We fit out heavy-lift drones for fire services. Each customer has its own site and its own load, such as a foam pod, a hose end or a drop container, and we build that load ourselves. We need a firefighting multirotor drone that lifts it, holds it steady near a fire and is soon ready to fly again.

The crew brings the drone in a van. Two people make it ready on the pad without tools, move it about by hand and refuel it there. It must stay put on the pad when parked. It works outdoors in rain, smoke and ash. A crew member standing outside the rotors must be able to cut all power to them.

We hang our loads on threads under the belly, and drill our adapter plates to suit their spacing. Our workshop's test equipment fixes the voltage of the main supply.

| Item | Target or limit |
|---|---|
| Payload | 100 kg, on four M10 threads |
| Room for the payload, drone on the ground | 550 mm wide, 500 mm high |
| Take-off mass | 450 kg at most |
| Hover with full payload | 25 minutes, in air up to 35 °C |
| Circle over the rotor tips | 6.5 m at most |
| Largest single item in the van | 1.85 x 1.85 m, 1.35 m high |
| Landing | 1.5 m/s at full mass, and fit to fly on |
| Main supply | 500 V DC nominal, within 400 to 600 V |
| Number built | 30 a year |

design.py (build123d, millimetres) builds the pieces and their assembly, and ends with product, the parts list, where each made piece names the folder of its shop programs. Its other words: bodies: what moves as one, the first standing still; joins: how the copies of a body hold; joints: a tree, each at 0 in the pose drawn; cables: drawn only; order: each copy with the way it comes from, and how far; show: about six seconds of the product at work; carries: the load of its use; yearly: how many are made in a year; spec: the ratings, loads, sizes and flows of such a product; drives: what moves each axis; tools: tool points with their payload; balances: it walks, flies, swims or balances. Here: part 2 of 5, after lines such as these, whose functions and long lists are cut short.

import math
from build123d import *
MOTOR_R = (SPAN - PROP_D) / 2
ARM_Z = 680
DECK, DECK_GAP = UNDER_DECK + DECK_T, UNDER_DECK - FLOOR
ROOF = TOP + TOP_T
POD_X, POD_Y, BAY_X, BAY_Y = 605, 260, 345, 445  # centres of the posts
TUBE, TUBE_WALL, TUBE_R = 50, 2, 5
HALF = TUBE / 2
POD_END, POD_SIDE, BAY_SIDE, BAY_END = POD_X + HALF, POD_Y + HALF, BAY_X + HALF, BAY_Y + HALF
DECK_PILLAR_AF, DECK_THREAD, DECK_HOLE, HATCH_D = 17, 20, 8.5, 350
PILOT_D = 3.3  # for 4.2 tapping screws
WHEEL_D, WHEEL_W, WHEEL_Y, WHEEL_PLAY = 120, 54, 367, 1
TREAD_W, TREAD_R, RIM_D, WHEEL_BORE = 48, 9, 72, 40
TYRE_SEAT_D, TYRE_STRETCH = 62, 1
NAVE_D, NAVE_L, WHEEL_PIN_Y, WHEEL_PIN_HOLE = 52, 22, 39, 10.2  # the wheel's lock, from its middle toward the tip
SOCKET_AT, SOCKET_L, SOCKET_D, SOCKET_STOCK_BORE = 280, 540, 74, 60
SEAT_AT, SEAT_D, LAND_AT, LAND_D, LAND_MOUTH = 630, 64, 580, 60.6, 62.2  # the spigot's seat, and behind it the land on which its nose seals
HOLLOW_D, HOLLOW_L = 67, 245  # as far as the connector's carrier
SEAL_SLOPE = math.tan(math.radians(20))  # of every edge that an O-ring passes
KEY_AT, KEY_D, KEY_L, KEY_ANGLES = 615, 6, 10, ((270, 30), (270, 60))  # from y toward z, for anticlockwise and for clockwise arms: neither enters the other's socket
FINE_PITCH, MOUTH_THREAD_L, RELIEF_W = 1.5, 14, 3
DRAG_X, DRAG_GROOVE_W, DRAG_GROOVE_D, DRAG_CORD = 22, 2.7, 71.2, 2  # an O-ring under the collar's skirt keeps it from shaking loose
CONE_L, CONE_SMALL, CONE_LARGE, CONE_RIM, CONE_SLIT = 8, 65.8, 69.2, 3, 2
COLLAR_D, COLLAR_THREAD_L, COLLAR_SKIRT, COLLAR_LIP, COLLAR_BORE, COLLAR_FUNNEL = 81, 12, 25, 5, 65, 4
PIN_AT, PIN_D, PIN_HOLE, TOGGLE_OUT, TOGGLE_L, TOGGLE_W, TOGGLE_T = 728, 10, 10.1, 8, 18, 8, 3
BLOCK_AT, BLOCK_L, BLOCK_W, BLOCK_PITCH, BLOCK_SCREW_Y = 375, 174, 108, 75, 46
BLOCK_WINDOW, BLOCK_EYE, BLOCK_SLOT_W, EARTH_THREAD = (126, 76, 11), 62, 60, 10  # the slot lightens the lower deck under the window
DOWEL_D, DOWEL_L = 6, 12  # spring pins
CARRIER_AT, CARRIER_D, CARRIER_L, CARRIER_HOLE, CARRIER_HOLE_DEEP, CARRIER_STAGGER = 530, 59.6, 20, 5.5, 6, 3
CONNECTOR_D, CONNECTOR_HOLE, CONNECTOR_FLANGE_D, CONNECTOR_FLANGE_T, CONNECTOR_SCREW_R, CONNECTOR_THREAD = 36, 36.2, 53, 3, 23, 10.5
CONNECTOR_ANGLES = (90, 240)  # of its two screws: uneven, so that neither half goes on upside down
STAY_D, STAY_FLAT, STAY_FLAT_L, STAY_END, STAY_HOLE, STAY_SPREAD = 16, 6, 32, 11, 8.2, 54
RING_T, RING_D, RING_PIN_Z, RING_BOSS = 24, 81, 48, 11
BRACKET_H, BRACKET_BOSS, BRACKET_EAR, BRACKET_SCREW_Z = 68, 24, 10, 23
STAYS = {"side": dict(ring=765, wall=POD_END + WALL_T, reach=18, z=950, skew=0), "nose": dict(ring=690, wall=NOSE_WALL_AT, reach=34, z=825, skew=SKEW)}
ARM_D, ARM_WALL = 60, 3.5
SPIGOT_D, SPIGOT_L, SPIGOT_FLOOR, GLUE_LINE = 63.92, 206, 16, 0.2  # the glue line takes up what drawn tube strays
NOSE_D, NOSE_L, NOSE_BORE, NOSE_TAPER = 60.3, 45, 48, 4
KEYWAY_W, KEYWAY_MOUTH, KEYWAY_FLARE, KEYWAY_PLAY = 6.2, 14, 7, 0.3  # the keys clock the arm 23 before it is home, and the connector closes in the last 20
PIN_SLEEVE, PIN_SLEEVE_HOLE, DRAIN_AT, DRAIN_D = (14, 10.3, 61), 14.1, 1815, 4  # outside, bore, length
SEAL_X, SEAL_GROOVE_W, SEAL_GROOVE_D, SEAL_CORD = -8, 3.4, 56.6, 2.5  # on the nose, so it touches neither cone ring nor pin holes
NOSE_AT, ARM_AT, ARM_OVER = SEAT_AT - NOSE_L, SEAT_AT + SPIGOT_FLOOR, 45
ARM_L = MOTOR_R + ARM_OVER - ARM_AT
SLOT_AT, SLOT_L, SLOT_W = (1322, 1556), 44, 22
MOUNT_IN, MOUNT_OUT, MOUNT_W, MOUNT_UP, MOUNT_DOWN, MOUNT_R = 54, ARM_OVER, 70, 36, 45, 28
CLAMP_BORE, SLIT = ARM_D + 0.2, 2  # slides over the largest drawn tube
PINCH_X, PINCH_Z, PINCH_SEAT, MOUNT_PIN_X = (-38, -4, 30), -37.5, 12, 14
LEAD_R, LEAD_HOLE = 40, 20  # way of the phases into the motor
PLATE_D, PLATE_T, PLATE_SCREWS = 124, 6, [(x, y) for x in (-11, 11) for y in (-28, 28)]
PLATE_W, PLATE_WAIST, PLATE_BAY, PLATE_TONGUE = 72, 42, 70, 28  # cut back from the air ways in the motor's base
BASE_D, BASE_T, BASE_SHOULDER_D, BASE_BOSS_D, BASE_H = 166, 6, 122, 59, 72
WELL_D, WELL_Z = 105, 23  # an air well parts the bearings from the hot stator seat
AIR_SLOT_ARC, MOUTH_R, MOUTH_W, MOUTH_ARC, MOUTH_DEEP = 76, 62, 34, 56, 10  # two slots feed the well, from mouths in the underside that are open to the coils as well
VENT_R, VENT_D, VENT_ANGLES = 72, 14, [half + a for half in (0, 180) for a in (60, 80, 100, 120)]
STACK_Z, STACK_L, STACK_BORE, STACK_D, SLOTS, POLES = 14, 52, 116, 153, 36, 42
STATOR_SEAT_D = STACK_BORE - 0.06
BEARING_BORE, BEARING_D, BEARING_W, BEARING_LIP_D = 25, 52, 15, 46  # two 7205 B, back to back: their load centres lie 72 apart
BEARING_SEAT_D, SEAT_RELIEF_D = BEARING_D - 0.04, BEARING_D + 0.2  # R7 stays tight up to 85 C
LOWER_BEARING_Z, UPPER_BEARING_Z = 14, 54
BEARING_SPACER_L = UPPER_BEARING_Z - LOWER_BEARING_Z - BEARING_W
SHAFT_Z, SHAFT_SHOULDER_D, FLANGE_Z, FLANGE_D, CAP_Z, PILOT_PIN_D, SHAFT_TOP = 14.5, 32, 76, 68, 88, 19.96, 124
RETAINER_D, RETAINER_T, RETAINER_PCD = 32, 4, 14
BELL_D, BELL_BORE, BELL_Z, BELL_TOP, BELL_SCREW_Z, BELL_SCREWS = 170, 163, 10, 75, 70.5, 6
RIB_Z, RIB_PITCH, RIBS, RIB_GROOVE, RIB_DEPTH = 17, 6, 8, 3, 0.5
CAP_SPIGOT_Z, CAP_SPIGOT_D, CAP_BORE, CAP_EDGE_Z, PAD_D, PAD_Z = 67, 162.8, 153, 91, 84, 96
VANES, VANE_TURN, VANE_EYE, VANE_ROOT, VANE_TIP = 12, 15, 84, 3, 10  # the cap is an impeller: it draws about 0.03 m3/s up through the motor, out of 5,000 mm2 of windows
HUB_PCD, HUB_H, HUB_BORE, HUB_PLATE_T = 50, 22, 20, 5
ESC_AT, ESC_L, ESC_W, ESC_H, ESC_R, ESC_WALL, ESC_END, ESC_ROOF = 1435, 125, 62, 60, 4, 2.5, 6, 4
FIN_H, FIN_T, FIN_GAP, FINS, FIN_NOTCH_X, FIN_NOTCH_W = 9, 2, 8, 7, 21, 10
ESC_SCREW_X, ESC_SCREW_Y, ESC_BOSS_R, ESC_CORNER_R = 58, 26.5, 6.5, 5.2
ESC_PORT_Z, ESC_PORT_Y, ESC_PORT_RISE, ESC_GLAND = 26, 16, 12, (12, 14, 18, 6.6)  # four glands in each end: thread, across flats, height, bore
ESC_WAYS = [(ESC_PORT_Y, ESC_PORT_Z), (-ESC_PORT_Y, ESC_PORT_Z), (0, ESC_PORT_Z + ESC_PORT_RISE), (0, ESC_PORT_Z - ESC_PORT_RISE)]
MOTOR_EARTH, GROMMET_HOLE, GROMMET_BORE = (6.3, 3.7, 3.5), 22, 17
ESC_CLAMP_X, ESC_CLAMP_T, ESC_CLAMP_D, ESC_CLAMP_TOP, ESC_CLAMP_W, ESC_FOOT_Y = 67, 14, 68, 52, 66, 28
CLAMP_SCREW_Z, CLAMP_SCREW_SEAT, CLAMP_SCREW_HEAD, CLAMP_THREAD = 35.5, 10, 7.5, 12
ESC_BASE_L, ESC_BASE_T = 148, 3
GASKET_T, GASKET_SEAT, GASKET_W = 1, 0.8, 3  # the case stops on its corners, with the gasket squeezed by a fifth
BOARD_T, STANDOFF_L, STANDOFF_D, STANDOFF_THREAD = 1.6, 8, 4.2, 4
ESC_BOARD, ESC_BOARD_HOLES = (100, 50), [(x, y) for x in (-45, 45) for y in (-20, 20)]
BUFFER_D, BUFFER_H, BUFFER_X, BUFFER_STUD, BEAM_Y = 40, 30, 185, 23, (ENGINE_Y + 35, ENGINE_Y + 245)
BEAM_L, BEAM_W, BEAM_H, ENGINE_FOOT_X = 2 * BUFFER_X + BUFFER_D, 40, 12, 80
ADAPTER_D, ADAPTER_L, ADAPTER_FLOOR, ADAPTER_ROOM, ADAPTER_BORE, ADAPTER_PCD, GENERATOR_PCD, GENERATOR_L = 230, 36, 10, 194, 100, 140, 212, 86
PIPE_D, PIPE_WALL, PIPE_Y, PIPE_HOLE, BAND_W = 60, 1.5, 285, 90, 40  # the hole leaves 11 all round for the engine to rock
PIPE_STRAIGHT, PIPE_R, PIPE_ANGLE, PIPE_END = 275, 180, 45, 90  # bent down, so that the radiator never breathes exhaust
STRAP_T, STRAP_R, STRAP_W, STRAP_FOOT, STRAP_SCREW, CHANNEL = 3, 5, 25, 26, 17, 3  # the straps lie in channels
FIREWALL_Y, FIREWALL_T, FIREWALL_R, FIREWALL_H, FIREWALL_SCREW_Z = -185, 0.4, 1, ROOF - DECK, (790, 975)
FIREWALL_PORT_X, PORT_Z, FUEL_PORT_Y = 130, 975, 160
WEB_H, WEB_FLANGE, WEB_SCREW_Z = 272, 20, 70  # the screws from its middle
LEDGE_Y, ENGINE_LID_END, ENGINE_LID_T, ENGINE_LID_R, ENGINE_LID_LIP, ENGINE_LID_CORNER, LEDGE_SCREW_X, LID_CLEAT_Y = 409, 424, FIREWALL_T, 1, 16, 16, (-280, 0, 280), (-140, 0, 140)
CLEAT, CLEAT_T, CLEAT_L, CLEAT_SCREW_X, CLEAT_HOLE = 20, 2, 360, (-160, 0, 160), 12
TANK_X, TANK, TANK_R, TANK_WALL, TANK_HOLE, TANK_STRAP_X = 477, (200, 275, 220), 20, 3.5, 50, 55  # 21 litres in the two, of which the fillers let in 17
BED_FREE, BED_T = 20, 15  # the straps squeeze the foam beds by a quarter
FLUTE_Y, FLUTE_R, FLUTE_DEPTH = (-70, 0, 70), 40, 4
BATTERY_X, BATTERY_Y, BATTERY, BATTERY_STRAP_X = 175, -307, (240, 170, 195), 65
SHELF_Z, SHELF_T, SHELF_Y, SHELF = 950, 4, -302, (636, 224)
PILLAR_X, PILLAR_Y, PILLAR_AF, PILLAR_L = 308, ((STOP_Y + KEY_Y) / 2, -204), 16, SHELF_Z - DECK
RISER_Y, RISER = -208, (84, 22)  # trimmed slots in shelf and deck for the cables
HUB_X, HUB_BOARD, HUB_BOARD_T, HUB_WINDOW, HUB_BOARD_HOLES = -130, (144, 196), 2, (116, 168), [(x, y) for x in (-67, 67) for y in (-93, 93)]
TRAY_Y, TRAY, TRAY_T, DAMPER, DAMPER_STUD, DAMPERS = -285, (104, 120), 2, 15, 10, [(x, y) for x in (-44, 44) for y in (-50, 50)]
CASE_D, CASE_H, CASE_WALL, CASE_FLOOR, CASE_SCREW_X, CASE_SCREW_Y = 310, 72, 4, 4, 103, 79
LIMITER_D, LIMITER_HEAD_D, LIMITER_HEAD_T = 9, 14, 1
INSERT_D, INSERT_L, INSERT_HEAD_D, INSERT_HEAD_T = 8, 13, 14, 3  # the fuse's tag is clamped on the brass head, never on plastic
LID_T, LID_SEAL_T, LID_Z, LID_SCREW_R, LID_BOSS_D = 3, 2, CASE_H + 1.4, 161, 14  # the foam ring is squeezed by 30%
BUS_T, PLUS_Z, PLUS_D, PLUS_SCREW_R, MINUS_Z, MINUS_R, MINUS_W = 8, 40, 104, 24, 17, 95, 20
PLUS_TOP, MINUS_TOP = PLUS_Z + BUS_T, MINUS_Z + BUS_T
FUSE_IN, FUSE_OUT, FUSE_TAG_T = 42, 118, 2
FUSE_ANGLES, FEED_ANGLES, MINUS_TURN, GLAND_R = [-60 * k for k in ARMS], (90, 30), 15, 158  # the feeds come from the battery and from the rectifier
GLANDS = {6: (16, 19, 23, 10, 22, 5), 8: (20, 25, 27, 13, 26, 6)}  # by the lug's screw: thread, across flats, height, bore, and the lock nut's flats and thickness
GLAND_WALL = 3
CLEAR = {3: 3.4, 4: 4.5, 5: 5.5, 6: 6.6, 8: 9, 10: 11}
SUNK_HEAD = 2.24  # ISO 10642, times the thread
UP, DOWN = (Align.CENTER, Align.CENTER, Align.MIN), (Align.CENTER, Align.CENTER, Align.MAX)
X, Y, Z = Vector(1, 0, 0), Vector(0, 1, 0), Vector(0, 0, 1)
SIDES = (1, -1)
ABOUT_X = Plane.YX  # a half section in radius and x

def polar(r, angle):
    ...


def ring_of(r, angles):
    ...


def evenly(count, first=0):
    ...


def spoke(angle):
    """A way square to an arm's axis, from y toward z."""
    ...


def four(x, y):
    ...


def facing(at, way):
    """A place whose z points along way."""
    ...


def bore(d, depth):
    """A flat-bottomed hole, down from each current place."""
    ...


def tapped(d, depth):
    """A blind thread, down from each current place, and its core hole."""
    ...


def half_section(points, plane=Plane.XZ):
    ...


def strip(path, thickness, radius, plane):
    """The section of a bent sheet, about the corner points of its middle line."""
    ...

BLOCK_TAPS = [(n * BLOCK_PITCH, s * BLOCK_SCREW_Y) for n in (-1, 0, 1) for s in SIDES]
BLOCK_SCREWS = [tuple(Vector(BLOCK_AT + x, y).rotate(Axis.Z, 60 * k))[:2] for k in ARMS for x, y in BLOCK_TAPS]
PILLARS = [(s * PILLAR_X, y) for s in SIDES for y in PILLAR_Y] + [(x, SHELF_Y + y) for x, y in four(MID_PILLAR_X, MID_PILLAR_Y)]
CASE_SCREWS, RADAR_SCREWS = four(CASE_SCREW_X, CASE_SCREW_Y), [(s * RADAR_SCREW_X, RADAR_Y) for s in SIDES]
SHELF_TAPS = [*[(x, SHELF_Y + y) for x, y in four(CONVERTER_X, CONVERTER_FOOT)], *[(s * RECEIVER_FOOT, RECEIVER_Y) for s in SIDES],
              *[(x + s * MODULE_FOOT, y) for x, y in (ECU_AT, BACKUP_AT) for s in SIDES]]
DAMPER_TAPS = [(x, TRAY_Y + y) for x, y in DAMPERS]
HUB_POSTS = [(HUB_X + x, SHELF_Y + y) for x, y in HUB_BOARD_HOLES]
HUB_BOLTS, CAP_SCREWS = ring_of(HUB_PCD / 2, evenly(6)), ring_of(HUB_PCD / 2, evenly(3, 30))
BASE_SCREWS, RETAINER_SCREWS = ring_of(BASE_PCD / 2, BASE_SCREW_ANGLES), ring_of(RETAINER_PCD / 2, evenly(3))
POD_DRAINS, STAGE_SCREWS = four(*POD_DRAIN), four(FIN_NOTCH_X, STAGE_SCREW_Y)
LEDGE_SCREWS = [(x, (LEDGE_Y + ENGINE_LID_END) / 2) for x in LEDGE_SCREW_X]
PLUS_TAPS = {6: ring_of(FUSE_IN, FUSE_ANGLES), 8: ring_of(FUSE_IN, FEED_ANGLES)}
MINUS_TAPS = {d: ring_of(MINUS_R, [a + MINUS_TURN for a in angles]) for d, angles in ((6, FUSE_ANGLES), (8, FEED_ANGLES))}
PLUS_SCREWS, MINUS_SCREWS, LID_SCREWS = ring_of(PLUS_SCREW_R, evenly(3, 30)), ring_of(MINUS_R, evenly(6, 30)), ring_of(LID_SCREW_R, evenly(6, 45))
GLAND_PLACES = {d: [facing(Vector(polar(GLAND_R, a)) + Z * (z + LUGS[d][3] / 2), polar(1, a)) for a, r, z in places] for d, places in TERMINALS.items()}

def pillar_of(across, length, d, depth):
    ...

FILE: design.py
def make_wheel():  # pinned to its axle for flight; with the pin drawn it rolls the aircraft sideways
    with BuildPart() as wheel:
        Cylinder(TYRE_SEAT_D / 2, WHEEL_W)
        with Locations(*[facing(Z * s * TREAD_W / 2, s * Z) for s in SIDES]):
            Cylinder(RIM_D / 2, (WHEEL_W - TREAD_W) / 2, align=UP)
        Cylinder(NAVE_D / 2, WHEEL_W / 2 + NAVE_L, align=UP)
        Hole(WHEEL_BORE / 2)
        with Locations(facing((NAVE_D / 2, 0, WHEEL_PIN_Y), X)):
            bore(WHEEL_PIN_HOLE, NAVE_D)
    return wheel.part


def make_tyre():  # solid, 50 Shore A; the four take the 225 J of a landing at 1 m/s in about 15 mm
    with BuildPart() as tyre:
        Cylinder(WHEEL_D / 2, TREAD_W)
        fillet(tyre.edges().filter_by(GeomType.CIRCLE), TREAD_R)
        Hole((TYRE_SEAT_D - TYRE_STRETCH) / 2)
    return tyre.part


# ---------------------------------------------------------------- Sockets and stays; turned pieces have their axis along x

SOCKET_HOLES = {"dowel": (BLOCK_AT + BLOCK_PITCH - SOCKET_AT, 0, SOCKET_D / 2), "pin": (PIN_AT - SOCKET_AT, SOCKET_D / 2, 0),
                "carrier": [(CARRIER_AT + CARRIER_L / 2 + s * CARRIER_STAGGER - SOCKET_AT, s * SOCKET_D / 2, 0) for s in SIDES]}
RELIEF_D, BONDED_BORE, LEAD_IN = SOCKET_D - 2.2, SOCKET_D + 2 * GLUE_LINE, 0.8
BLOCK_EARTH, BLOCK_DOWEL = Vector(-BLOCK_L / 2, BLOCK_SCREW_Y, 0), Vector(BLOCK_PITCH, 0, DECK_GAP / 2)


def make_root_block():  # holds a socket, and is the shear web between the decks
    with BuildPart() as block:
        Box(BLOCK_L, BLOCK_W, DECK_GAP)
        with Locations(facing(X * BLOCK_L / 2, X)):
            bore(BONDED_BORE, BLOCK_L)
        chamfer(block.edges().filter_by(GeomType.CIRCLE).sort_by(Axis.X)[-1], LEAD_IN)
        with BuildSketch():
            RectangleRounded(*BLOCK_WINDOW)
        extrude(amount=DECK_GAP, both=True, mode=Mode.SUBTRACT)
        with Locations(*[facing((s * BLOCK_PITCH / 2, BLOCK_W / 2, 0), Y) for s in SIDES]):
            bore(BLOCK_EYE, BLOCK_W)
        with Locations(*[facing((x, y, s * DECK_GAP / 2), s * Z) for x, y in BLOCK_TAPS for s in SIDES]):
            tapped(8, DECK_THREAD)
        with Locations(BLOCK_DOWEL):
            bore(DOWEL_D, DECK_GAP / 2)
        with Locations(facing(BLOCK_EARTH, -X)):
            tapped(5, EARTH_THREAD)
    return block.part


DRAG_GROOVE = (SOCKET_L - DRAG_X, SOCKET_L - DRAG_X + DRAG_GROOVE_W)
SOCKET_RELIEF = (SOCKET_L - MOUTH_THREAD_L - RELIEF_W, SOCKET_L - MOUTH_THREAD_L)
SEAT_X = SEAT_AT - SOCKET_AT
SOCKET_INSIDE = [(CONE_LARGE / 2, SOCKET_L), (CONE_SMALL / 2, SOCKET_L - CONE_L), (SEAT_D / 2, SOCKET_L - CONE_L - 4), (SEAT_D / 2, SEAT_X), (LAND_MOUTH / 2, SEAT_X),
                 (LAND_D / 2, SEAT_X - (LAND_MOUTH - LAND_D) / 2 / SEAL_SLOPE), (LAND_D / 2, LAND_AT - SOCKET_AT), (SOCKET_STOCK_BORE / 2, LAND_AT - SOCKET_AT - 1)]
SOCKET_HOLLOW = [(HOLLOW_D / 2, 0), (HOLLOW_D / 2, HOLLOW_L - 8), (SOCKET_STOCK_BORE / 2, HOLLOW_L)]


def key_holes(hand):
    """hand: 0 for an anticlockwise rotor's arm, 1 for a clockwise one's."""
    return [(X * (KEY_AT - SOCKET_AT) + spoke(angle) * SOCKET_D / 2, spoke(angle)) for angle in KEY_ANGLES[hand]]


def keyed_socket(hand):
    out = SOCKET_D / 2
    grooves = [corner for (back, front), d in ((DRAG_GROOVE, DRAG_GROOVE_D), (SOCKET_RELIEF, RELIEF_D)) for corner in ((out, back), (d / 2, back), (d / 2, front), (out, front))]
    with BuildPart() as socket:
        revolve(half_section([*SOCKET_HOLLOW[::-1], (out, 0), *grooves, (out, SOCKET_L - 1), (out - 1, SOCKET_L), *SOCKET_INSIDE], ABOUT_X), Axis.X)
        with Locations(SOCKET_HOLES["dowel"]):
            bore(DOWEL_D + 0.1, out)
        with Locations(facing(SOCKET_HOLES["pin"], Y)):
            bore(PIN_HOLE, SOCKET_D)
        with Locations(*[facing(at, Y * at[1]) for at in SOCKET_HOLES["carrier"]]):
            bore(5, out)
        with Locations(*[facing(at, way) for at, way in key_holes(hand)]):
            bore(KEY_D, out)
    return socket.part


def make_socket():
    return keyed_socket(0)


def make_clockwise_socket():
    return keyed_socket(1)


CONE_OUTSIDE = [(CONE_SMALL / 2, -CONE_L), (CONE_LARGE / 2, 0), (CONE_LARGE / 2, CONE_RIM)]
CONE_INSIDE = [(SEAT_D / 2 + 2 * SEAL_SLOPE, CONE_RIM), (SEAT_D / 2, CONE_RIM - 2), (SEAT_D / 2, -CONE_L)]


def make_cone_ring():  # free, it is as wide as the seat; the collar drives it down the cone, and its slit lets it close on the spigot
    with BuildPart() as ring:
        revolve(half_section(CONE_OUTSIDE + CONE_INSIDE, ABOUT_X), Axis.X)
        Box(3 * CONE_L, CONE_SLIT, CONE_LARGE, align=UP, mode=Mode.SUBTRACT)
    return ring.part


COLLAR_RELIEF_D = SOCKET_D + 0.6
COLLAR_MOUTH = [(COLLAR_RELIEF_D / 2 + 0.8, -COLLAR_SKIRT), (COLLAR_RELIEF_D / 2, 2 - COLLAR_SKIRT), (COLLAR_RELIEF_D / 2, -COLLAR_THREAD_L - 0.3), (SOCKET_D / 2, -COLLAR_THREAD_L)]
COLLAR_LEAD_IN = [(COLLAR_BORE / 2 + COLLAR_FUNNEL * SEAL_SLOPE, CONE_RIM + COLLAR_LIP), (COLLAR_BORE / 2, CONE_RIM + COLLAR_LIP - COLLAR_FUNNEL)]


def make_lock_collar():  # knurled; x = 0 at the socket's mouth
    back, front, out = -COLLAR_SKIRT, CONE_RIM + COLLAR_LIP, COLLAR_D / 2
    with BuildPart() as collar:
        revolve(half_section([*COLLAR_MOUTH[::-1], (out - 1, back), (out, back + 1), (out, front - 1), (out - 1, front), *COLLAR_LEAD_IN,
                              (COLLAR_BORE / 2, CONE_RIM), (COLLAR_RELIEF_D / 2, CONE_RIM), (COLLAR_RELIEF_D / 2, 0), (SOCKET_D / 2, 0)], ABOUT_X), Axis.X)
    return collar.part


def connector_screws(x):
    """Two screws clock each half of the connector, so that its contacts meet."""
    return [X * x + spoke(angle) * CONNECTOR_SCREW_R for angle in CONNECTOR_ANGLES]


CARRIER_HOLES = [(Vector(CARRIER_L / 2 + s * CARRIER_STAGGER, s * CARRIER_D / 2), s * Y) for s in SIDES]


def make_connector_carrier():  # floats on the tips of two screws, which are staggered so that it fits one way up
    with BuildPart() as carrier:
        revolve(half_section([(CONNECTOR_HOLE / 2, 0), (CARRIER_D / 2 - 1, 0), (CARRIER_D / 2, 1), (CARRIER_D / 2, CARRIER_L - 1),
                              (CARRIER_D / 2 - 1, CARRIER_L), (CONNECTOR_HOLE / 2, CARRIER_L)], ABOUT_X), Axis.X)
        with Locations(*[facing(at, way) for at, way in CARRIER_HOLES]):
            bore(CARRIER_HOLE, CARRIER_HOLE_DEEP)
        with Locations(*[facing(at, X) for at in connector_screws(CARRIER_L)]):
            tapped(4, CONNECTOR_THREAD)
    return carrier.part


STAY_THREAD = 17


def stay_ring_outline():
    with BuildSketch() as outline:
        Circle(RING_D / 2)
        Rectangle(STAY_SPREAD, RING_PIN_Z + RING_BOSS, align=(Align.CENTER, Align.MIN))
        fillet(outline.vertices().filter_by(lambda v: 0 < v.Y < RING_PIN_Z), 7)
    return outline.sketch


def make_stay_ring():
    with BuildPart() as ring:
        extrude(stay_ring_outline(), RING_T / 2, both=True)
        Hole(BONDED_BORE / 2)
        with Locations(*[facing((s * STAY_SPREAD / 2, RING_PIN_Z, 0), s * X) for s in SIDES]):
            tapped(8, STAY_THREAD)
    return ring.part


def bracket_outline(kind):
    """In plan: the back lies on the wall at x = 0, the sides run along the arm."""
    stay = STAYS[kind]
    along, across = Vector(polar(1, stay["skew"])), Vector(polar(STAY_SPREAD / 2, stay["skew"] + 90))
    back, nose = Y * (STAY_SPREAD / 2 / along.X), along * (stay["reach"] + RING_BOSS)
    return [(p.X, p.Y) for p in (-back, nose - across, nose + across, back)]


def bracket_eyes(kind):
    stay = STAYS[kind]
    across = Vector(polar(1, stay["skew"] + 90))
    return [(Vector(polar(stay["reach"], stay["skew"])) + across * (s * STAY_SPREAD / 2), across * s) for s in SIDES]


def stay_bracket(kind):
    with BuildPart() as bracket:
        extrude(half_section(bracket_outline(kind), Plane.XY), BRACKET_H / 2, both=True)
        with Locations(*[(BRACKET_EAR + BRACKET_H / 2, 0, s * (BRACKET_BOSS + BRACKET_H) / 2) for s in SIDES]):
            Box(BRACKET_H, 3 * STAY_SPREAD, BRACKET_H, mode=Mode.SUBTRACT)
        with Locations(*[facing((BRACKET_EAR, 0, s * BRACKET_SCREW_Z), X) for s in SIDES]):
            bore(CLEAR[8], BRACKET_EAR)
        with Locations(*[facing(at, way) for at, way in bracket_eyes(kind)]):
            tapped(8, STAY_THREAD)
    return bracket.part


def make_side_bracket():
    return stay_bracket("side")


def make_nose_bracket():
    return stay_bracket("nose")


def stay_ends(kind):
    """Lower and upper eye, in the arm's frame."""
    stay = STAYS[kind]
    return Vector(stay["ring"], 0, RING_PIN_Z), Vector(stay["wall"] + stay["reach"], 0, stay["z"] - ARM_Z)


def stay_span(kind):
    lower, upper = stay_ends(kind)
    return (upper - lower).length


def stay_rod(kind):
    length = stay_span(kind) + 2 * STAY_END
    with BuildPart() as rod:
        Cylinder(STAY_D / 2, length, rotation=(0, 90, 0))
        with Locations(*four(length / 2, (STAY_FLAT + STAY_D) / 2)):
            Box(2 * STAY_FLAT_L, STAY_D, STAY_D, mode=Mode.SUBTRACT)
        with Locations(*[facing((s * stay_span(kind) / 2, STAY_FLAT / 2, 0), Y) for s in SIDES]):
            bore(STAY_HOLE, STAY_FLAT)
    return rod.part


def make_side_stay():
    return stay_rod("side")


def make_nose_stay():
    return stay_rod("nose")


# ---------------------------------------------------------------- Arms


SPIGOT_BORE, SEAL_GROOVE = ARM_D + 2 * GLUE_LINE, (SEAL_X, SEAL_X + SEAL_GROOVE_W)
NOSE_LEAD_IN = [(NOSE_D / 2 - NOSE_TAPER * SEAL_SLOPE, -NOSE_L), (NOSE_D / 2, NOSE_TAPER - NOSE_L)]
SPIGOT_SHOULDER = [(NOSE_D / 2, 0), (SPIGOT_D / 2 - 0.5, 0), (SPIGOT_D / 2, 1.5)]
SPIGOT_INSIDE = [(SPIGOT_BORE / 2 + 0.5, SPIGOT_L), (SPIGOT_BORE / 2, SPIGOT_L - 0.5), (SPIGOT_BORE / 2, SPIGOT_FLOOR), (NOSE_BORE / 2, SPIGOT_FLOOR)]
NOSE_INSIDE = [(NOSE_BORE / 2, SPIGOT_FLOOR - NOSE_L), (CONNECTOR_HOLE / 2, SPIGOT_FLOOR - NOSE_L), (CONNECTOR_HOLE / 2, -NOSE_L)]
KEYWAY_FLOOR, KEYWAY_END = SOCKET_D / 2 - KEY_L - KEYWAY_PLAY, KEY_AT - SEAT_AT + 1


def keyed_spigot(hand):
    back, front = SEAL_GROOVE
    groove = [(NOSE_D / 2, back), (SEAL_GROOVE_D / 2, back), (SEAL_GROOVE_D / 2, front), (NOSE_D / 2, front)]
    flank = [(-NOSE_L, KEYWAY_MOUTH / 2), (KEYWAY_FLARE - NOSE_L, KEYWAY_W / 2), (KEYWAY_END, KEYWAY_W / 2)]
    with BuildPart() as spigot:
        revolve(half_section([*NOSE_LEAD_IN, *groove, *SPIGOT_SHOULDER, (SPIGOT_D / 2, SPIGOT_L), *SPIGOT_INSIDE, *NOSE_INSIDE], ABOUT_X), Axis.X)
        with BuildSketch(*[Plane(spoke(angle) * KEYWAY_FLOOR, x_dir=X, z_dir=spoke(angle)) for angle in KEY_ANGLES[hand]]):  # flared keyways
            Polygon(*[(x, -y) for x, y in flank], *flank[::-1], align=None)
            with Locations((KEYWAY_END, 0)):
                Circle(KEYWAY_W / 2)
        extrude(amount=KEY_L, mode=Mode.SUBTRACT)
        with Locations(facing((PIN_AT - SEAT_AT, SPIGOT_D / 2, 0), Y)):
            bore(PIN_SLEEVE_HOLE, SPIGOT_D)
        with Locations(*[facing(at, -X) for at in connector_screws(-NOSE_L)]):
            tapped(4, CONNECTOR_THREAD)
    return spigot.part


def make_spigot():
    return keyed_spigot(0)


def make_clockwise_spigot():
    return keyed_spigot(1)


def make_pin_sleeve():  # leads the lock pin past the cables
    return sleeve(*PIN_SLEEVE)


def make_arm_tube():
    with BuildPart() as tube:
        with BuildSketch(Plane.YZ):
            Circle(ARM_D / 2)
            Circle(ARM_D / 2 - ARM_WALL, mode=Mode.SUBTRACT)
        extrude(amount=ARM_L)
        with BuildSketch():  # cable ways, in the top
            with Locations(*[(r - ARM_AT, 0) for r in SLOT_AT]):
                SlotOverall(SLOT_L, SLOT_W)
            with Locations((MOTOR_R - LEAD_R - ARM_AT, 0)):
                Circle(LEAD_HOLE / 2)
        extrude(amount=ARM_D, mode=Mode.SUBTRACT)
        with Locations(facing((PIN_AT - ARM_AT, ARM_D / 2, 0), Y)):
            bore(PIN_SLEEVE_HOLE, ARM_D)
        with Locations(facing((DRAIN_AT - ARM_AT, 0, -ARM_D / 2), -Z)):
            bore(DRAIN_D, ARM_D / 2)
        with Locations(facing((MOTOR_R + MOUNT_PIN_X - ARM_AT, ARM_D / 2, 0), Y)):
            bore(DOWEL_D + 0.1, ARM_D / 2)
    return tube.part

def mount_outline():
    with BuildSketch() as outline:
        with Locations((0, (MOUNT_UP - MOUNT_DOWN) / 2)):
            Rectangle(MOUNT_W, MOUNT_UP + MOUNT_DOWN)
        fillet(outline.vertices().group_by(Axis.Y)[0], MOUNT_R)
    return outline.sketch


PINCH_HEAD, PLATE_THREAD = 10, 12


def make_motor_mount():
    with BuildPart() as mount:
        extrude(Plane.YZ.offset(-MOUNT_IN) * mount_outline(), MOUNT_IN + MOUNT_OUT)
        with Locations(facing((MOUNT_OUT, 0, 0), X)):
            bore(CLAMP_BORE, MOUNT_IN + MOUNT_OUT)
        chamfer(mount.edges().filter_by(GeomType.CIRCLE).filter_by(lambda e: e.radius > ARM_D / 2).sort_by(Axis.X)[0], LEAD_IN)
        with BuildSketch(Plane.XZ.offset(PINCH_SEAT)):  # seats of the screw heads, open below
            with Locations(*[(x, -MOUNT_DOWN) for x in PINCH_X]):
                SlotCenterToCenter(2 * (MOUNT_DOWN + PINCH_Z), PINCH_HEAD, rotation=90)
        extrude(amount=MOUNT_W / 2, mode=Mode.SUBTRACT)
        with Locations(*[facing((x, -PINCH_SEAT, PINCH_Z), -Y) for x in PINCH_X]):
            bore(CLEAR[5], PINCH_SEAT)
        with Locations(*[facing((x, 0, PINCH_Z), -Y) for x in PINCH_X]):
            bore(5, MOUNT_W / 2)
        Box(3 * MOUNT_IN, SLIT, MOUNT_DOWN, align=DOWN, mode=Mode.SUBTRACT)
        with Locations((-LEAD_R, 0, MOUNT_UP)):
            bore(LEAD_HOLE, MOUNT_UP)
        with Locations(*[(x, y, MOUNT_UP) for x, y in PLATE_SCREWS]):
            tapped(6, PLATE_THREAD)
        with Locations(facing((MOUNT_PIN_X, MOUNT_W / 2, 0), Y)):
            bore(DOWEL_D, MOUNT_W / 2)
    return mount.part


def sunk(d, depth):
    """Clearance hole and countersink for ISO 10642, down from each current place."""
    bore(CLEAR[d], depth)
    Cone(0, SUNK_HEAD * d / 2, SUNK_HEAD * d / 2, align=DOWN, mode=Mode.SUBTRACT)


def make_motor_plate():
    with BuildPart() as plate:
        with BuildSketch():
            Circle(PLATE_D / 2)
            Rectangle(PLATE_W, PLATE_D + 1, mode=Mode.INTERSECT)
            with GridLocations(PLATE_W, 0, 2, 1):
                RectangleRounded(PLATE_W - PLATE_WAIST, PLATE_BAY, LEAD_HOLE / 2, mode=Mode.SUBTRACT)
            SlotCenterPoint((-LEAD_R / 2, 0), (-LEAD_R, 0), PLATE_TONGUE)
            with Locations(*BASE_SCREWS):
                Circle(CLEAR[8] / 2, mode=Mode.SUBTRACT)
            with Locations((-LEAD_R, 0)):
                Circle(LEAD_HOLE / 2, mode=Mode.SUBTRACT)
        extrude(amount=PLATE_T)
        with Locations(*[(x, y, PLATE_T) for x, y in PLATE_SCREWS]):
            sunk(6, PLATE_T)
    return plate.part


# ---------------------------------------------------------------- Motors

STACK_TOP, BEARING_TOP, BASE_THREAD, SHAFT_THREAD = STACK_Z + STACK_L, UPPER_BEARING_Z + BEARING_W, 16, 14
JOURNAL_D = BEARING_BORE + 0.01  # k5


BASE_OUTSIDE = [(BASE_BOSS_D / 2, BASE_H), (BASE_BOSS_D / 2, STACK_TOP), (STATOR_SEAT_D / 2 - 1, STACK_TOP), (STATOR_SEAT_D / 2, STACK_TOP - 1), (STATOR_SEAT_D / 2, STACK_Z),
                (BASE_SHOULDER_D / 2, STACK_Z), (BASE_SHOULDER_D / 2, BASE_T), (BASE_D / 2, BASE_T), (BASE_D / 2, 0)]
# Each bearing goes in from its own end, up to a shoulder. The lower one takes the lift, the upper one the landing, and the two together the propeller's moment
SHOULDER_Z = LOWER_BEARING_Z + BEARING_W
LOWER_SEAT = [(SEAT_RELIEF_D / 2 + 1, 0), (SEAT_RELIEF_D / 2, 1), (SEAT_RELIEF_D / 2, LOWER_BEARING_Z - 2), (BEARING_SEAT_D / 2, LOWER_BEARING_Z), (BEARING_SEAT_D / 2, SHOULDER_Z),
              (BEARING_LIP_D / 2, SHOULDER_Z)]
UPPER_SEAT = [(BEARING_SEAT_D / 2 + 1, BASE_H), (BEARING_SEAT_D / 2, BASE_H - 1), (BEARING_SEAT_D / 2, UPPER_BEARING_Z), (BEARING_LIP_D / 2, UPPER_BEARING_Z)]


def arc_slots(r, width, arc):
    """One along the arm, and one opposite."""
    with BuildSketch() as slots:
        for middle in evenly(2):
            with BuildLine(mode=Mode.PRIVATE) as line:
                CenterArc((0, 0), r, middle - arc / 2, arc)
            SlotArc(line.edge(), width)
    return slots.sketch


def make_motor_base():
    slots, mouths = arc_slots(LEAD_R, LEAD_HOLE, AIR_SLOT_ARC), arc_slots(MOUTH_R, MOUTH_W, MOUTH_ARC)
    with BuildPart() as base:
        revolve(half_section(BASE_OUTSIDE + LOWER_SEAT + UPPER_SEAT[::-1]), Axis.Z)
        with BuildSketch(Plane.XY.offset(WELL_Z)):
            Circle(WELL_D / 2)
            Circle(BASE_BOSS_D / 2, mode=Mode.SUBTRACT)
        extrude(amount=BASE_H, mode=Mode.SUBTRACT)
        extrude(slots, WELL_Z, dir=Z, mode=Mode.SUBTRACT)
        extrude(mouths, MOUTH_DEEP, dir=Z, mode=Mode.SUBTRACT)
        with Locations(*ring_of(VENT_R, VENT_ANGLES)):
            Hole(VENT_D / 2)
        with Locations(*[facing(at, -Z) for at in BASE_SCREWS]):
            tapped(8, BASE_THREAD)
    return base.part


SHAFT_LOWER = [(JOURNAL_D / 2 - 1, SHAFT_Z), (JOURNAL_D / 2, SHAFT_Z + 1), (JOURNAL_D / 2, BEARING_TOP), (SHAFT_SHOULDER_D / 2, BEARING_TOP), (SHAFT_SHOULDER_D / 2, FLANGE_Z), (FLANGE_D / 2, FLANGE_Z)]
SHAFT_UPPER = [(FLANGE_D / 2, CAP_Z), (PILOT_PIN_D / 2, CAP_Z), (PILOT_PIN_D / 2, SHAFT_TOP - 1), (PILOT_PIN_D / 2 - 1, SHAFT_TOP)]


def make_motor_shaft():  # propeller face: 20 pilot, six M8 on a 50 circle
    with BuildPart() as shaft:
        revolve(half_section([(0, SHAFT_Z), *SHAFT_LOWER, *SHAFT_UPPER, (0, SHAFT_TOP)]), Axis.Z)
        with Locations(*[facing((x, y, SHAFT_Z), -Z) for x, y in RETAINER_SCREWS]):
            tapped(5, SHAFT_THREAD)
        for d, places in ((8, HUB_BOLTS), (5, CAP_SCREWS)):
            with Locations(*[(x, y, CAP_Z) for x, y in places]):
                bore(d, CAP_Z - FLANGE_Z)
    return shaft.part


INNER_SPACER = (32, 25.2, BEARING_SPACER_L)  # outside, bore, length


def sleeve(outside, inside, length):
    with BuildPart() as ring:
        Cylinder(outside / 2, length, align=UP)
        Hole(inside / 2)
    return ring.part


def make_inner_spacer():  # ground to suit its pair of bearings, so that the retainer preloads them with 400 N
    return sleeve(*INNER_SPACER)


def make_shaft_retainer():  # passes the lift into the lower bearing
    with BuildPart() as retainer:
        Cylinder(RETAINER_D / 2, RETAINER_T, align=UP)
        with Locations(*RETAINER_SCREWS):
            Hole(CLEAR[5] / 2)
    return retainer.part


BELL_SCREW_WAYS = [Vector(polar(1, a)) for a in evenly(BELL_SCREWS, VANE_TURN)]


def make_bell_ring():  # the magnets' back iron
    with BuildPart() as ring:
        revolve(half_section([(BELL_BORE / 2, BELL_Z), (BELL_D / 2 - 1, BELL_Z), (BELL_D / 2, BELL_Z + 1), (BELL_D / 2, BELL_TOP),
                              (BELL_BORE / 2 + 0.5, BELL_TOP), (BELL_BORE / 2, BELL_TOP - 0.5)]), Axis.Z)
        with BuildSketch(Plane.XZ):  # cooling ribs
            with Locations(*[(BELL_D / 2, RIB_Z + k * RIB_PITCH + RIB_GROOVE / 2) for k in range(RIBS)]):
                Rectangle(2 * RIB_DEPTH, RIB_GROOVE)
        revolve(axis=Axis.Z, mode=Mode.SUBTRACT)
        with Locations(*[facing(way * BELL_D / 2 + Z * BELL_SCREW_Z, way) for way in BELL_SCREW_WAYS]):
            sunk(3, BELL_D - BELL_BORE)
    return ring.part


CAP_UNDER = [(CAP_SPIGOT_D / 2 - 0.5, CAP_SPIGOT_Z), (CAP_SPIGOT_D / 2, CAP_SPIGOT_Z + 0.5), (CAP_SPIGOT_D / 2, BELL_TOP), (BELL_D / 2, BELL_TOP)]
CAP_OVER = [(BELL_D / 2, CAP_EDGE_Z - 1), (BELL_D / 2 - 1, CAP_EDGE_Z), (PAD_D / 2, PAD_Z - 3), (PAD_D / 2, PAD_Z)]
CAP_INSIDE = [(CAP_BORE / 2, CAP_SPIGOT_Z), (CAP_BORE / 2, BELL_TOP), (VANE_EYE / 2, BELL_TOP), (VANE_EYE / 2, CAP_Z), (HUB_BORE / 2 + LEAD_IN, CAP_Z), (HUB_BORE / 2, CAP_Z + LEAD_IN),
              (HUB_BORE / 2, PAD_Z)]


def vane_flank(x):
    return x, (VANE_ROOT + (VANE_TIP - VANE_ROOT) * (2 * x - VANE_EYE) / (BELL_D - VANE_EYE)) / 2


def make_bell_cap():  # the tips of its vanes carry the ring
    flank = [vane_flank(x) for x in (VANE_EYE / 2 - 2, BELL_D / 2 + 2)]
    with BuildPart() as cap:
        revolve(half_section(CAP_UNDER + CAP_OVER + CAP_INSIDE[::-1]), Axis.Z)
        with BuildSketch(Plane.XY.offset(CAP_SPIGOT_Z)):
            Circle(BELL_D / 2 + 1)
            with PolarLocations(0, VANES, VANE_TURN):
                Polygon(*[(x, -y) for x, y in flank], *flank[::-1], align=None, mode=Mode.SUBTRACT)
        extrude(amount=CAP_Z - CAP_SPIGOT_Z, mode=Mode.SUBTRACT)
        with Locations(*HUB_BOLTS):
            Hole(CLEAR[8] / 2)
        with Locations(*[(x, y, PAD_Z) for x, y in CAP_SCREWS]):
            sunk(5, PAD_Z - CAP_Z)
        with Locations(*[facing(way * CAP_SPIGOT_D / 2 + Z * BELL_SCREW_Z, way) for way in BELL_SCREW_WAYS]):
            bore(3, CAP_SPIGOT_D - CAP_BORE)
    return cap.part


def make_hub_plate():
    with BuildPart() as plate:
        with BuildSketch():
            Circle(PAD_D / 2 - 4)
            Circle(HUB_BORE / 2 + 0.2, mode=Mode.SUBTRACT)
            with Locations(*HUB_BOLTS):
                Circle(CLEAR[8] / 2, mode=Mode.SUBTRACT)
        extrude(amount=HUB_PLATE_T)
    return plate.part


# ---------------------------------------------------------------- Speed controllers

ESC_THREAD, FOOT_THREAD = 8, 8.5
ESC_SCREWS, ESC_FEET = four(ESC_SCREW_X, ESC_SCREW_Y), four(ESC_CLAMP_X, ESC_FOOT_Y)


def controller_clamp_outline():
    with BuildSketch() as outline:
        Circle(ESC_CLAMP_D / 2)
        Rectangle(ESC_CLAMP_W, ESC_CLAMP_TOP, align=(Align.CENTER, Align.MIN))
        fillet(outline.vertices().filter_by(lambda v: 1 < v.Y < ESC_CLAMP_TOP - 1), 6)
    return outline.sketch


def make_controller_clamp():
    with BuildPart() as clamp:
        extrude(controller_clamp_outline(), ESC_CLAMP_T / 2, both=True)
        Hole(CLAMP_BORE / 2)
        with Locations(*[facing((s * ESC_FOOT_Y, ESC_CLAMP_TOP, 0), Y) for s in SIDES]):
            tapped(4, FOOT_THREAD)
        with Locations(facing((ESC_CLAMP_W / 2, CLAMP_SCREW_Z, 0), X)):
            bore(CLAMP_SCREW_HEAD, ESC_CLAMP_W / 2 - CLAMP_SCREW_SEAT)
            bore(CLEAR[4], ESC_CLAMP_W / 2)
        with Locations(facing((0, CLAMP_SCREW_Z, 0), X)):
            tapped(4, CLAMP_THREAD)
        Box(SLIT, ESC_CLAMP_TOP, ESC_CLAMP_T, align=(Align.CENTER, Align.MIN, Align.CENTER), mode=Mode.SUBTRACT)
    return clamp.part


def make_controller_base():
    with BuildPart() as base:
        with BuildSketch():
            RectangleRounded(ESC_BASE_L, ESC_CLAMP_W, ESC_R)
            with Locations(*ESC_FEET):
                Circle(CLEAR[4] / 2, mode=Mode.SUBTRACT)
            with Locations(*ESC_BOARD_HOLES):
                Circle(STANDOFF_D / 2, mode=Mode.SUBTRACT)
        extrude(amount=ESC_BASE_T)
        with Locations(*[facing(at, -Z) for at in ESC_SCREWS]):
            sunk(3, ESC_BASE_T)
    return base.part


def controller_room(grow=0):
    """The inside of the case in plan, with a screw boss left in each corner; with grow, the outside of the gasket's seat."""
    with BuildSketch() as room:
        Rectangle(ESC_L - 2 * ESC_END, ESC_W - 2 * ESC_WALL)
        with Locations(*ESC_SCREWS):
            Circle(ESC_BOSS_R, mode=Mode.SUBTRACT)
        fillet(room.vertices(), ESC_CORNER_R)
        if grow:
            offset(amount=grow)
    return room.sketch


def make_controller_gasket():  # runs inside the screws
    room, seat = controller_room(), controller_room(ESC_WALL)
    with BuildPart() as gasket:
        with BuildSketch():
            add(seat)
            add(room, mode=Mode.SUBTRACT)
        extrude(amount=GASKET_T)
    return gasket.part


FIN_GAPS_Y = [(k - (FINS - 2) / 2) * (FIN_T + FIN_GAP) for k in range(FINS - 1)]
GLAND_SEATS = [Plane((s * ESC_L / 2, y, z), x_dir=Z, z_dir=s * X).location for s in SIDES[::-1] for y, z in ESC_WAYS]  # supply, then phases


def make_controller_case():
    room, seat = controller_room(), controller_room(GASKET_W)
    with BuildPart() as case:
        with BuildSketch():
            RectangleRounded(ESC_L, ESC_W, ESC_R)
        extrude(amount=ESC_H + FIN_H)
        extrude(room, ESC_H - ESC_ROOF, mode=Mode.SUBTRACT)
        extrude(seat, GASKET_SEAT, mode=Mode.SUBTRACT)
        with Locations(*[(0, y, ESC_H) for y in FIN_GAPS_Y]):
            Box(ESC_L, FIN_GAP, FIN_H, align=UP, mode=Mode.SUBTRACT)
        with Locations(*[(s * FIN_NOTCH_X, 0, ESC_H) for s in SIDES]):
            Box(FIN_NOTCH_W, ESC_W, FIN_H, align=UP, mode=Mode.SUBTRACT)
        with Locations(*[(x, y, ESC_H) for x, y in STAGE_SCREWS]):
            bore(CLEAR[5], ESC_ROOF)
        with Locations(*GLAND_SEATS):
            bore(ESC_GLAND[0], 2 * ESC_END)
        with Locations(*[facing(at, -Z) for at in ESC_SCREWS]):
            tapped(3, ESC_THREAD)
    return case.part


def bare_board(size, thickness, holes):
    with BuildPart() as board:
        with BuildSketch():
            Rectangle(*size)
            with Locations(*holes):
                Circle(1.6, mode=Mode.SUBTRACT)
        extrude(amount=thickness)
    return board.part


def make_controller_board():
    return bare_board(ESC_BOARD, BOARD_T, ESC_BOARD_HOLES)


def make_hub_board():
    return bare_board(HUB_BOARD, HUB_BOARD_T, HUB_BOARD_HOLES)




def make_engine_beam():
    with BuildPart() as beam:
        Box(BEAM_L, BEAM_W, BEAM_H, align=UP)
        for x, d in ((BUFFER_X, 8), (ENGINE_FOOT_X, 10)):
            with Locations((x, 0), (-x, 0)):
                Hole(CLEAR[d] / 2)
    return beam.part


ADAPTER_SCREWS, GENERATOR_SCREWS, ADAPTER_THREAD = ring_of(ADAPTER_PCD / 2, evenly(6)), ring_of(GENERATOR_PCD / 2, evenly(6, 30)), 17


ADAPTER_INSIDE = [(ADAPTER_ROOM / 2 + 1, ADAPTER_L), (ADAPTER_ROOM / 2, ADAPTER_L - 1), (ADAPTER_ROOM / 2, ADAPTER_FLOOR), (ADAPTER_BORE / 2, ADAPTER_FLOOR), (ADAPTER_BORE / 2, 0)]


def make_generator_adapter():
    with BuildPart() as adapter:
        revolve(half_section([(ADAPTER_D / 2, 0), (ADAPTER_D / 2, ADAPTER_L), *ADAPTER_INSIDE]), Axis.Z)
        with Locations(*ADAPTER_SCREWS):
            Hole(CLEAR[8] / 2)
        with Locations(*[(x, y, ADAPTER_L) for x, y in GENERATOR_SCREWS]):
            tapped(8, ADAPTER_THREAD)
    return adapter.part


PIPE_WAY = Vector(0, *polar(1, -PIPE_ANGLE))
PIPE_BEND_END = Vector(0, PIPE_STRAIGHT - PIPE_R * PIPE_WAY.Z, PIPE_R * (PIPE_WAY.Y - 1))


def make_tail_pipe():
    with BuildPart() as pipe:
        with BuildLine() as path:
            Line((0, 0, 0), Y * PIPE_STRAIGHT)
            TangentArc(Y * PIPE_STRAIGHT, PIPE_BEND_END, tangent=Y)
            Line(PIPE_BEND_END, PIPE_BEND_END + PIPE_WAY * PIPE_END)
        with BuildSketch(Plane.XZ):
            Circle(PIPE_D / 2)
            Circle(PIPE_D / 2 - PIPE_WALL, mode=Mode.SUBTRACT)
        sweep(path=path.line)
    return pipe.part


FIREWALL_X = BAY_X - HALF - FIREWALL_T / 2
FIREWALL_PATH = [(-FIREWALL_X, POD_SIDE), (-FIREWALL_X, FIREWALL_Y + FIREWALL_T / 2), (FIREWALL_X, FIREWALL_Y + FIREWALL_T / 2), (FIREWALL_X, POD_SIDE)]
FIREWALL_SCREWS = [(Vector(s * (BAY_X - HALF - FIREWALL_T), POD_Y, z), -s * X) for s in SIDES for z in FIREWALL_SCREW_Z] + [(Vector(x, FIREWALL_Y, DECK + CLEAT_HOLE), -Y) for x in (-120, 120)]
FIREWALL_PORTS = [(Vector(s * (BAY_X - HALF), s * FUEL_PORT_Y, PORT_Z), s * X) for s in SIDES] + [(Vector(FIREWALL_PORT_X, FIREWALL_Y, PORT_Z), -Y)]
LID_CLEAT_X = BAY_X - HALF - FIREWALL_T
LID_CLEAT_SCREWS = [(Vector(s * LID_CLEAT_X, y, ROOF - CLEAT_HOLE), -s * X) for s in SIDES for y in LID_CLEAT_Y]
ENGINE_LID_SCREWS = LEDGE_SCREWS + [(s * (LID_CLEAT_X - CLEAT_HOLE), y) for s in SIDES for y in CLEAT_SCREW_X]


def make_firewall():  # from the deck to the engine's lid
    with BuildPart() as wall:
        extrude(strip(FIREWALL_PATH, FIREWALL_T, FIREWALL_R, Plane.XY), FIREWALL_H, dir=Z)
        for d, places in ((CLEAR[4], FIREWALL_SCREWS + LID_CLEAT_SCREWS), (GROMMET_HOLE, FIREWALL_PORTS)):
            with Locations(*[facing(at - Z * DECK, way) for at, way in places]):
                bore(d, FIREWALL_T)
    return wall.part


WEB_PATH = [(FIREWALL_X, -POD_Y - HALF + TUBE_R), (FIREWALL_X, FIREWALL_Y - FIREWALL_T / 2), (FIREWALL_X - WEB_FLANGE, FIREWALL_Y - FIREWALL_T / 2)]
WEB_SCREWS = [facing((LID_CLEAT_X, -POD_Y, s * WEB_SCREW_Z), -X) for s in SIDES]


def make_pod_web():  # shuts a fuel pod off from the batteries, between inner post and firewall
    with BuildPart() as web:
        extrude(strip(WEB_PATH, FIREWALL_T, FIREWALL_R, Plane.XY), WEB_H / 2, both=True)
        with Locations(*WEB_SCREWS):
            bore(CLEAR[4], FIREWALL_T)
    return web.part


LIP_Y = FIREWALL_Y - ENGINE_LID_R - ENGINE_LID_T / 2
ENGINE_LID_PATH = [(LIP_Y, -ENGINE_LID_LIP), (LIP_Y, ENGINE_LID_T / 2), (ENGINE_LID_END, ENGINE_LID_T / 2)]  # in y and z


def make_engine_lid():  # roofs the engine bay under the canopy; its lip hooks over the firewall
    with BuildPart() as lid:
        extrude(strip(ENGINE_LID_PATH, ENGINE_LID_T, ENGINE_LID_R, Plane.YZ), BAY_X - HALF, both=True)
        chamfer(lid.edges().filter_by(Axis.Z).group_by(Axis.Y)[-1], ENGINE_LID_CORNER)
        with Locations(*ENGINE_LID_SCREWS):
            Hole(CLEAR[4] / 2)
    return lid.part


CLEAT_PILOTS = [(at.X, 0, CLEAT_HOLE) for at, way in FIREWALL_SCREWS if way == -Y]
FIREWALL_CLEAT_HOLES = [((x, CLEAT_HOLE, CLEAT_T), Z, CLEAR[6]) for x in CLEAT_SCREW_X] + [(at, -Y, PILOT_D) for at in CLEAT_PILOTS]
LID_CLEAT_HOLES = [((x, CLEAT_HOLE, CLEAT_T), Z, PILOT_D) for x in CLEAT_SCREW_X] + [((x, 0, CLEAT_HOLE), -Y, CLEAR[4]) for x in LID_CLEAT_Y]


def angle_cleat(holes):
    with BuildPart() as cleat:
        extrude(half_section([(0, 0), (CLEAT, 0), (CLEAT, CLEAT_T), (CLEAT_T, CLEAT_T), (CLEAT_T, CLEAT), (0, CLEAT)], Plane.YZ), CLEAT_L / 2, both=True)
        for at, way, d in holes:
            with Locations(facing(at, way)):
                bore(d, CLEAT_T)
    return cleat.part


def make_firewall_cleat():
    return angle_cleat(FIREWALL_CLEAT_HOLES)


def make_lid_cleat():
    return angle_cleat(LID_CLEAT_HOLES)


def hat_path(length, height):
    """Over something of that length and height, with a foot at each end."""
    half = [(length / 2 + STRAP_FOOT, STRAP_T / 2), ((length + STRAP_T) / 2, STRAP_T / 2), ((length + STRAP_T) / 2, height + STRAP_T / 2)]
    return [(-x, z) for x, z in half] + half[::-1]


HATS = {kind: (size[1], size[2] + BED_T - CHANNEL) for kind, size in (("tank", TANK), ("battery", BATTERY))}


def hat(kind):
    length, height = HATS[kind]
    with BuildPart() as strap:
        extrude(strip(hat_path(length, height), STRAP_T, STRAP_R, Plane.XZ), STRAP_W / 2, both=True)
        with Locations(*[(s * (length / 2 + STRAP_SCREW), 0) for s in SIDES]):
            Hole(CLEAR[6] / 2)
    return strap.part


def make_tank_strap():
    return hat("tank")


def make_battery_strap():
    return hat("battery")


def tank_body(inset=0):
    with BuildPart() as body:
        Box(*[size - 2 * inset for size in TANK])
        fillet(body.edges(), TANK_R - inset)
        with Locations(*[(s * (TANK[0] / 2 + FLUTE_R - FLUTE_DEPTH), y) for s in SIDES for y in FLUTE_Y]):  # flutes stiffen the long sides
            Cylinder(FLUTE_R + inset, TANK[2], mode=Mode.SUBTRACT)
        with BuildSketch(Plane.XZ):  # channels for the straps
            with Locations(*[(s * TANK_STRAP_X, TANK[2] / 2 - CHANNEL - inset) for s in SIDES]):
                floor = (STRAP_W + 1) / 2 + inset / 4
                Polygon((-floor, 0), (floor, 0), (floor + 3 * CHANNEL, 1.5 * CHANNEL), (-floor - 3 * CHANNEL, 1.5 * CHANNEL), align=None)
        extrude(amount=TANK[1], both=True, mode=Mode.SUBTRACT)
    return body.part


def make_fuel_tank():
    outside, inside = tank_body(), tank_body(TANK_WALL)
    with BuildPart() as tank:
        add(outside)
        add(inside, mode=Mode.SUBTRACT)
        with Locations((0, 0, TANK[2] / 2)):
            bore(TANK_HOLE, 2 * TANK_WALL)
    return tank.part


def bed(size, centre):
    """A foam mat at its free thickness, cut clear of the screws on the deck."""
    with BuildPart() as mat:
        with BuildSketch():
            RectangleRounded(*size, 10)
            heads = [(x - centre[0], y - centre[1]) for x, y in BLOCK_SCREWS]
            with Locations(*[(x, y) for x, y in heads if abs(x) < size[0] / 2 + 12 and abs(y) < size[1] / 2 + 12]):
                Circle(12, mode=Mode.SUBTRACT)
        extrude(amount=BED_FREE)
    return mat.part


def make_tank_bed():
    return bed((TANK[0] - 2 * TANK_R, TANK[1] - 2 * TANK_R), (TANK_X, 0))


def make_battery_bed():
    return bed((BATTERY[0] - 10, BATTERY[1] - 40), (BATTERY_X, BATTERY_Y))


PILLAR_THREAD = 15


def make_shelf_pillar():
    return pillar_of(PILLAR_AF, PILLAR_L, 6, PILLAR_THREAD)


def make_shelf():  # in the aircraft's x and y
    with BuildPart() as shelf:
        with BuildSketch():
            with Locations((0, SHELF_Y)):
                RectangleRounded(*SHELF, 8)
            for d, places in ((CLEAR[6], PILLARS), (4, SHELF_TAPS + DAMPER_TAPS), (STANDOFF_D, HUB_POSTS)):
                with Locations(*places):
                    Circle(d / 2, mode=Mode.SUBTRACT)
            with Locations((0, RISER_Y)):
                SlotOverall(*RISER, mode=Mode.SUBTRACT)
            with Locations((HUB_X, SHELF_Y)):
                RectangleRounded(*HUB_WINDOW, 15, mode=Mode.SUBTRACT)
        extrude(amount=SHELF_T)
    return shelf.part


def make_avionics_tray():
    with BuildPart() as tray:
        with BuildSketch():
            RectangleRounded(*TRAY, 8)
            with Locations(*DAMPERS):
                Circle(CLEAR[4] / 2, mode=Mode.SUBTRACT)
        extrude(amount=TRAY_T)
    return tray.part


def make_distribution_case():  # of flame-retardant powder
    with BuildPart() as case:
        Cylinder(CASE_D / 2, CASE_H, align=UP)
        for d, places in GLAND_PLACES.items():  # a flat pad for each gland, with a pocket that holds its nut
            size, *_, nut, _ = GLANDS[d]
            with Locations(*places):
                Cylinder(0.58 * nut + 3, 2 * CASE_WALL, align=DOWN)
                bore(size + 0.4, GLAND_WALL)
            with BuildSketch(*[Plane(place).offset(-GLAND_WALL) for place in places]):
                RegularPolygon(nut / 2 + 0.25, 6, major_radius=False)
            extrude(amount=-2 * CASE_WALL, mode=Mode.SUBTRACT)
        with Locations(*[(x, y, CASE_H) for x, y in LID_SCREWS]):
            Cylinder(LID_BOSS_D / 2, 16, align=DOWN)
        with Locations((0, 0, CASE_H)):
            bore(CASE_D - 2 * CASE_WALL, CASE_H - CASE_FLOOR)
        for places, d, foot, top, hole in ((PLUS_SCREWS, 14, 0, PLUS_Z, PILOT_D), (MINUS_SCREWS, 14, 0, MINUS_Z, PILOT_D), (ring_of(FUSE_OUT, FUSE_ANGLES), 2 * INSERT_D, 0, PLUS_TOP - INSERT_HEAD_T, INSERT_D),
                                           (LID_SCREWS, 10, CASE_H, LID_Z, PILOT_D)):
            with Locations(*[(x, y, top) for x, y in places]):
                Cylinder(d / 2, top - foot, align=DOWN)
                bore(hole, 13)
        with Locations(*[(x, y, CASE_FLOOR) for x, y in CASE_SCREWS]):
            bore(LIMITER_D, CASE_FLOOR)
            bore(LIMITER_HEAD_D + 0.6, LIMITER_HEAD_T)
    return case.part


def make_distribution_lid():
    with BuildPart() as lid:
        with BuildSketch():
            Circle(LID_SCREW_R + LID_BOSS_D / 2)
            with Locations(*LID_SCREWS):
                Circle(CLEAR[4] / 2, mode=Mode.SUBTRACT)
        extrude(amount=LID_T)
    return lid.part


def make_lid_seal():
    return sleeve(CASE_D, CASE_D - 2 * CASE_WALL, LID_SEAL_T)


def bus_bar(outside, inside, taps, screws):
    with BuildPart() as bar:
        with BuildSketch():
            Circle(outside / 2)
            Circle(inside / 2, mode=Mode.SUBTRACT)
            for d, places in (*taps.items(), (CLEAR[4], screws)):
                with Locations(*places):
                    Circle(d / 2, mode=Mode.SUBTRACT)
        extrude(amount=BUS_T)
    return bar.part


def make_plus_bar():
    return bus_bar(PLUS_D, PLUS_SCREW_R, PLUS_TAPS, PLUS_SCREWS)


def make_minus_bar():
    return bus_bar(2 * MINUS_R + MINUS_W, 2 * MINUS_R - MINUS_W, MINUS_TAPS, MINUS_SCREWS)


# ---------------------------------------------------------------- Standard parts

HEADS = {3: (5.5, 2.5), 4: (7, 3), 5: (8.5, 4), 6: (10, 5), 8: (13, 6), 10: (16, 8)}  # ISO 4762: head, key


def key_socket(d, top, deep):
    with BuildSketch(Plane.XY.offset(top)) as socket:
        RegularPolygon(HEADS[d][1] / 2 * deep / (0.55 * d), 6, major_radius=False)
    return socket.sketch


def screw(d, length, head, top):
    """head: its outline from the shank outward and up to the axis."""
    with BuildPart() as part:
        revolve(half_section([(0, -length), (d / 2 - 0.4, -length), (d / 2, 0.4 - length), *head]), Axis.Z)
        deep = min(0.55 * d, top - 0.3) if top else 0.4 * d
        extrude(key_socket(d, top, deep), -deep, mode=Mode.SUBTRACT)
    return part.part

def make_cap_screw(d, length, washer_d=0, washer_t=0):
    r, top = HEADS[d][0] / 2, washer_t + d
    washer = [(washer_d / 2, 0), (washer_d / 2, washer_t)] if washer_d else []
    return screw(d, length - washer_t, [(d / 2, 0), *washer, (r, washer_t), (r, top - 0.1 * d), (r - 0.1 * d, top), (0, top)], top)


COVER_SCREW, STAGE_SCREW, TERMINAL_SCREW = (5, 20, 15, 1), (5, 12, 9, 1), (6, 12, 12, 1.5)  # thread, length, and the captive washer's diameter and thickness


def make_button_screw(d, length, washer_d=0, washer_t=0):
    washer = [(washer_d / 2, 0), (washer_d / 2, washer_t)] if washer_d else []
    head = [(r * d, washer_t + z * d) for r, z in ((0.95, 0), (0.95, 0.1), (0.8, 0.33), (0.45, 0.55), (0, 0.55))]
    return screw(d, length - washer_t, [(d / 2, 0), *washer, *head], head[-1][1])


def make_cover_screw():  # turned by hand, by a bail that is drawn folded; the retainer that keeps it in its cover is left off
    d, length, washer_d, washer_t = COVER_SCREW
    with BuildPart() as part:
        Cylinder(d / 2, length - washer_t, align=DOWN)
        Cylinder(washer_d / 2, washer_t, align=UP)
        Cylinder(0.8 * d, d, align=UP)
        with Locations((0, 0, 0.6 * d)):
            Torus(washer_d / 2 - 1, 1)
            Box(washer_d - 2, 1, 1)
    return part.part


def make_sunk_screw(d, length):
    return screw(d, length, [(d / 2, -0.62 * d), (SUNK_HEAD * d / 2, 0), (0, 0)], 0)


def make_tapping_screw(length):
    with BuildPart() as part:
        revolve(half_section([(0, -length), (0.4, -length), (2.1, 3.4 - length), (2.1, 0), (4, 0), (4, 2), (2.6, 3.4), (0, 3.4)]), Axis.Z)
        with Locations((0, 0, 3.4)):
            Box(4, 0.9, 2, align=DOWN, mode=Mode.SUBTRACT)
            Box(0.9, 4, 2, align=DOWN, mode=Mode.SUBTRACT)
    return part.part


def make_lock_nut(d):
    across, body, high = {4: (7, 3.2, 5), 5: (8, 4.7, 6.2), 8: (13, 6.8, 9.2)}[d]  # ISO 10511
    with BuildPart() as nut:
        with BuildSketch():
            RegularPolygon(across / 2, 6, major_radius=False)
        extrude(amount=body)
        Cylinder(0.47 * across, high, align=UP)
        Hole(d / 2)
    return nut.part


def make_pin(d, length):
    with BuildPart() as pin:
        Cylinder(d / 2, length, align=UP)
        chamfer(pin.edges().filter_by(GeomType.CIRCLE), 0.6)
    return pin.part


def turned(*points):
    with BuildPart() as part:
        revolve(half_section(points), Axis.Z)
    return part.part


RIVET_NUT_D = 5  # thread
RIVET_NUT_BODY = 6.9  # body diameter
RIVET_NUT_HEAD = 10  # head diameter
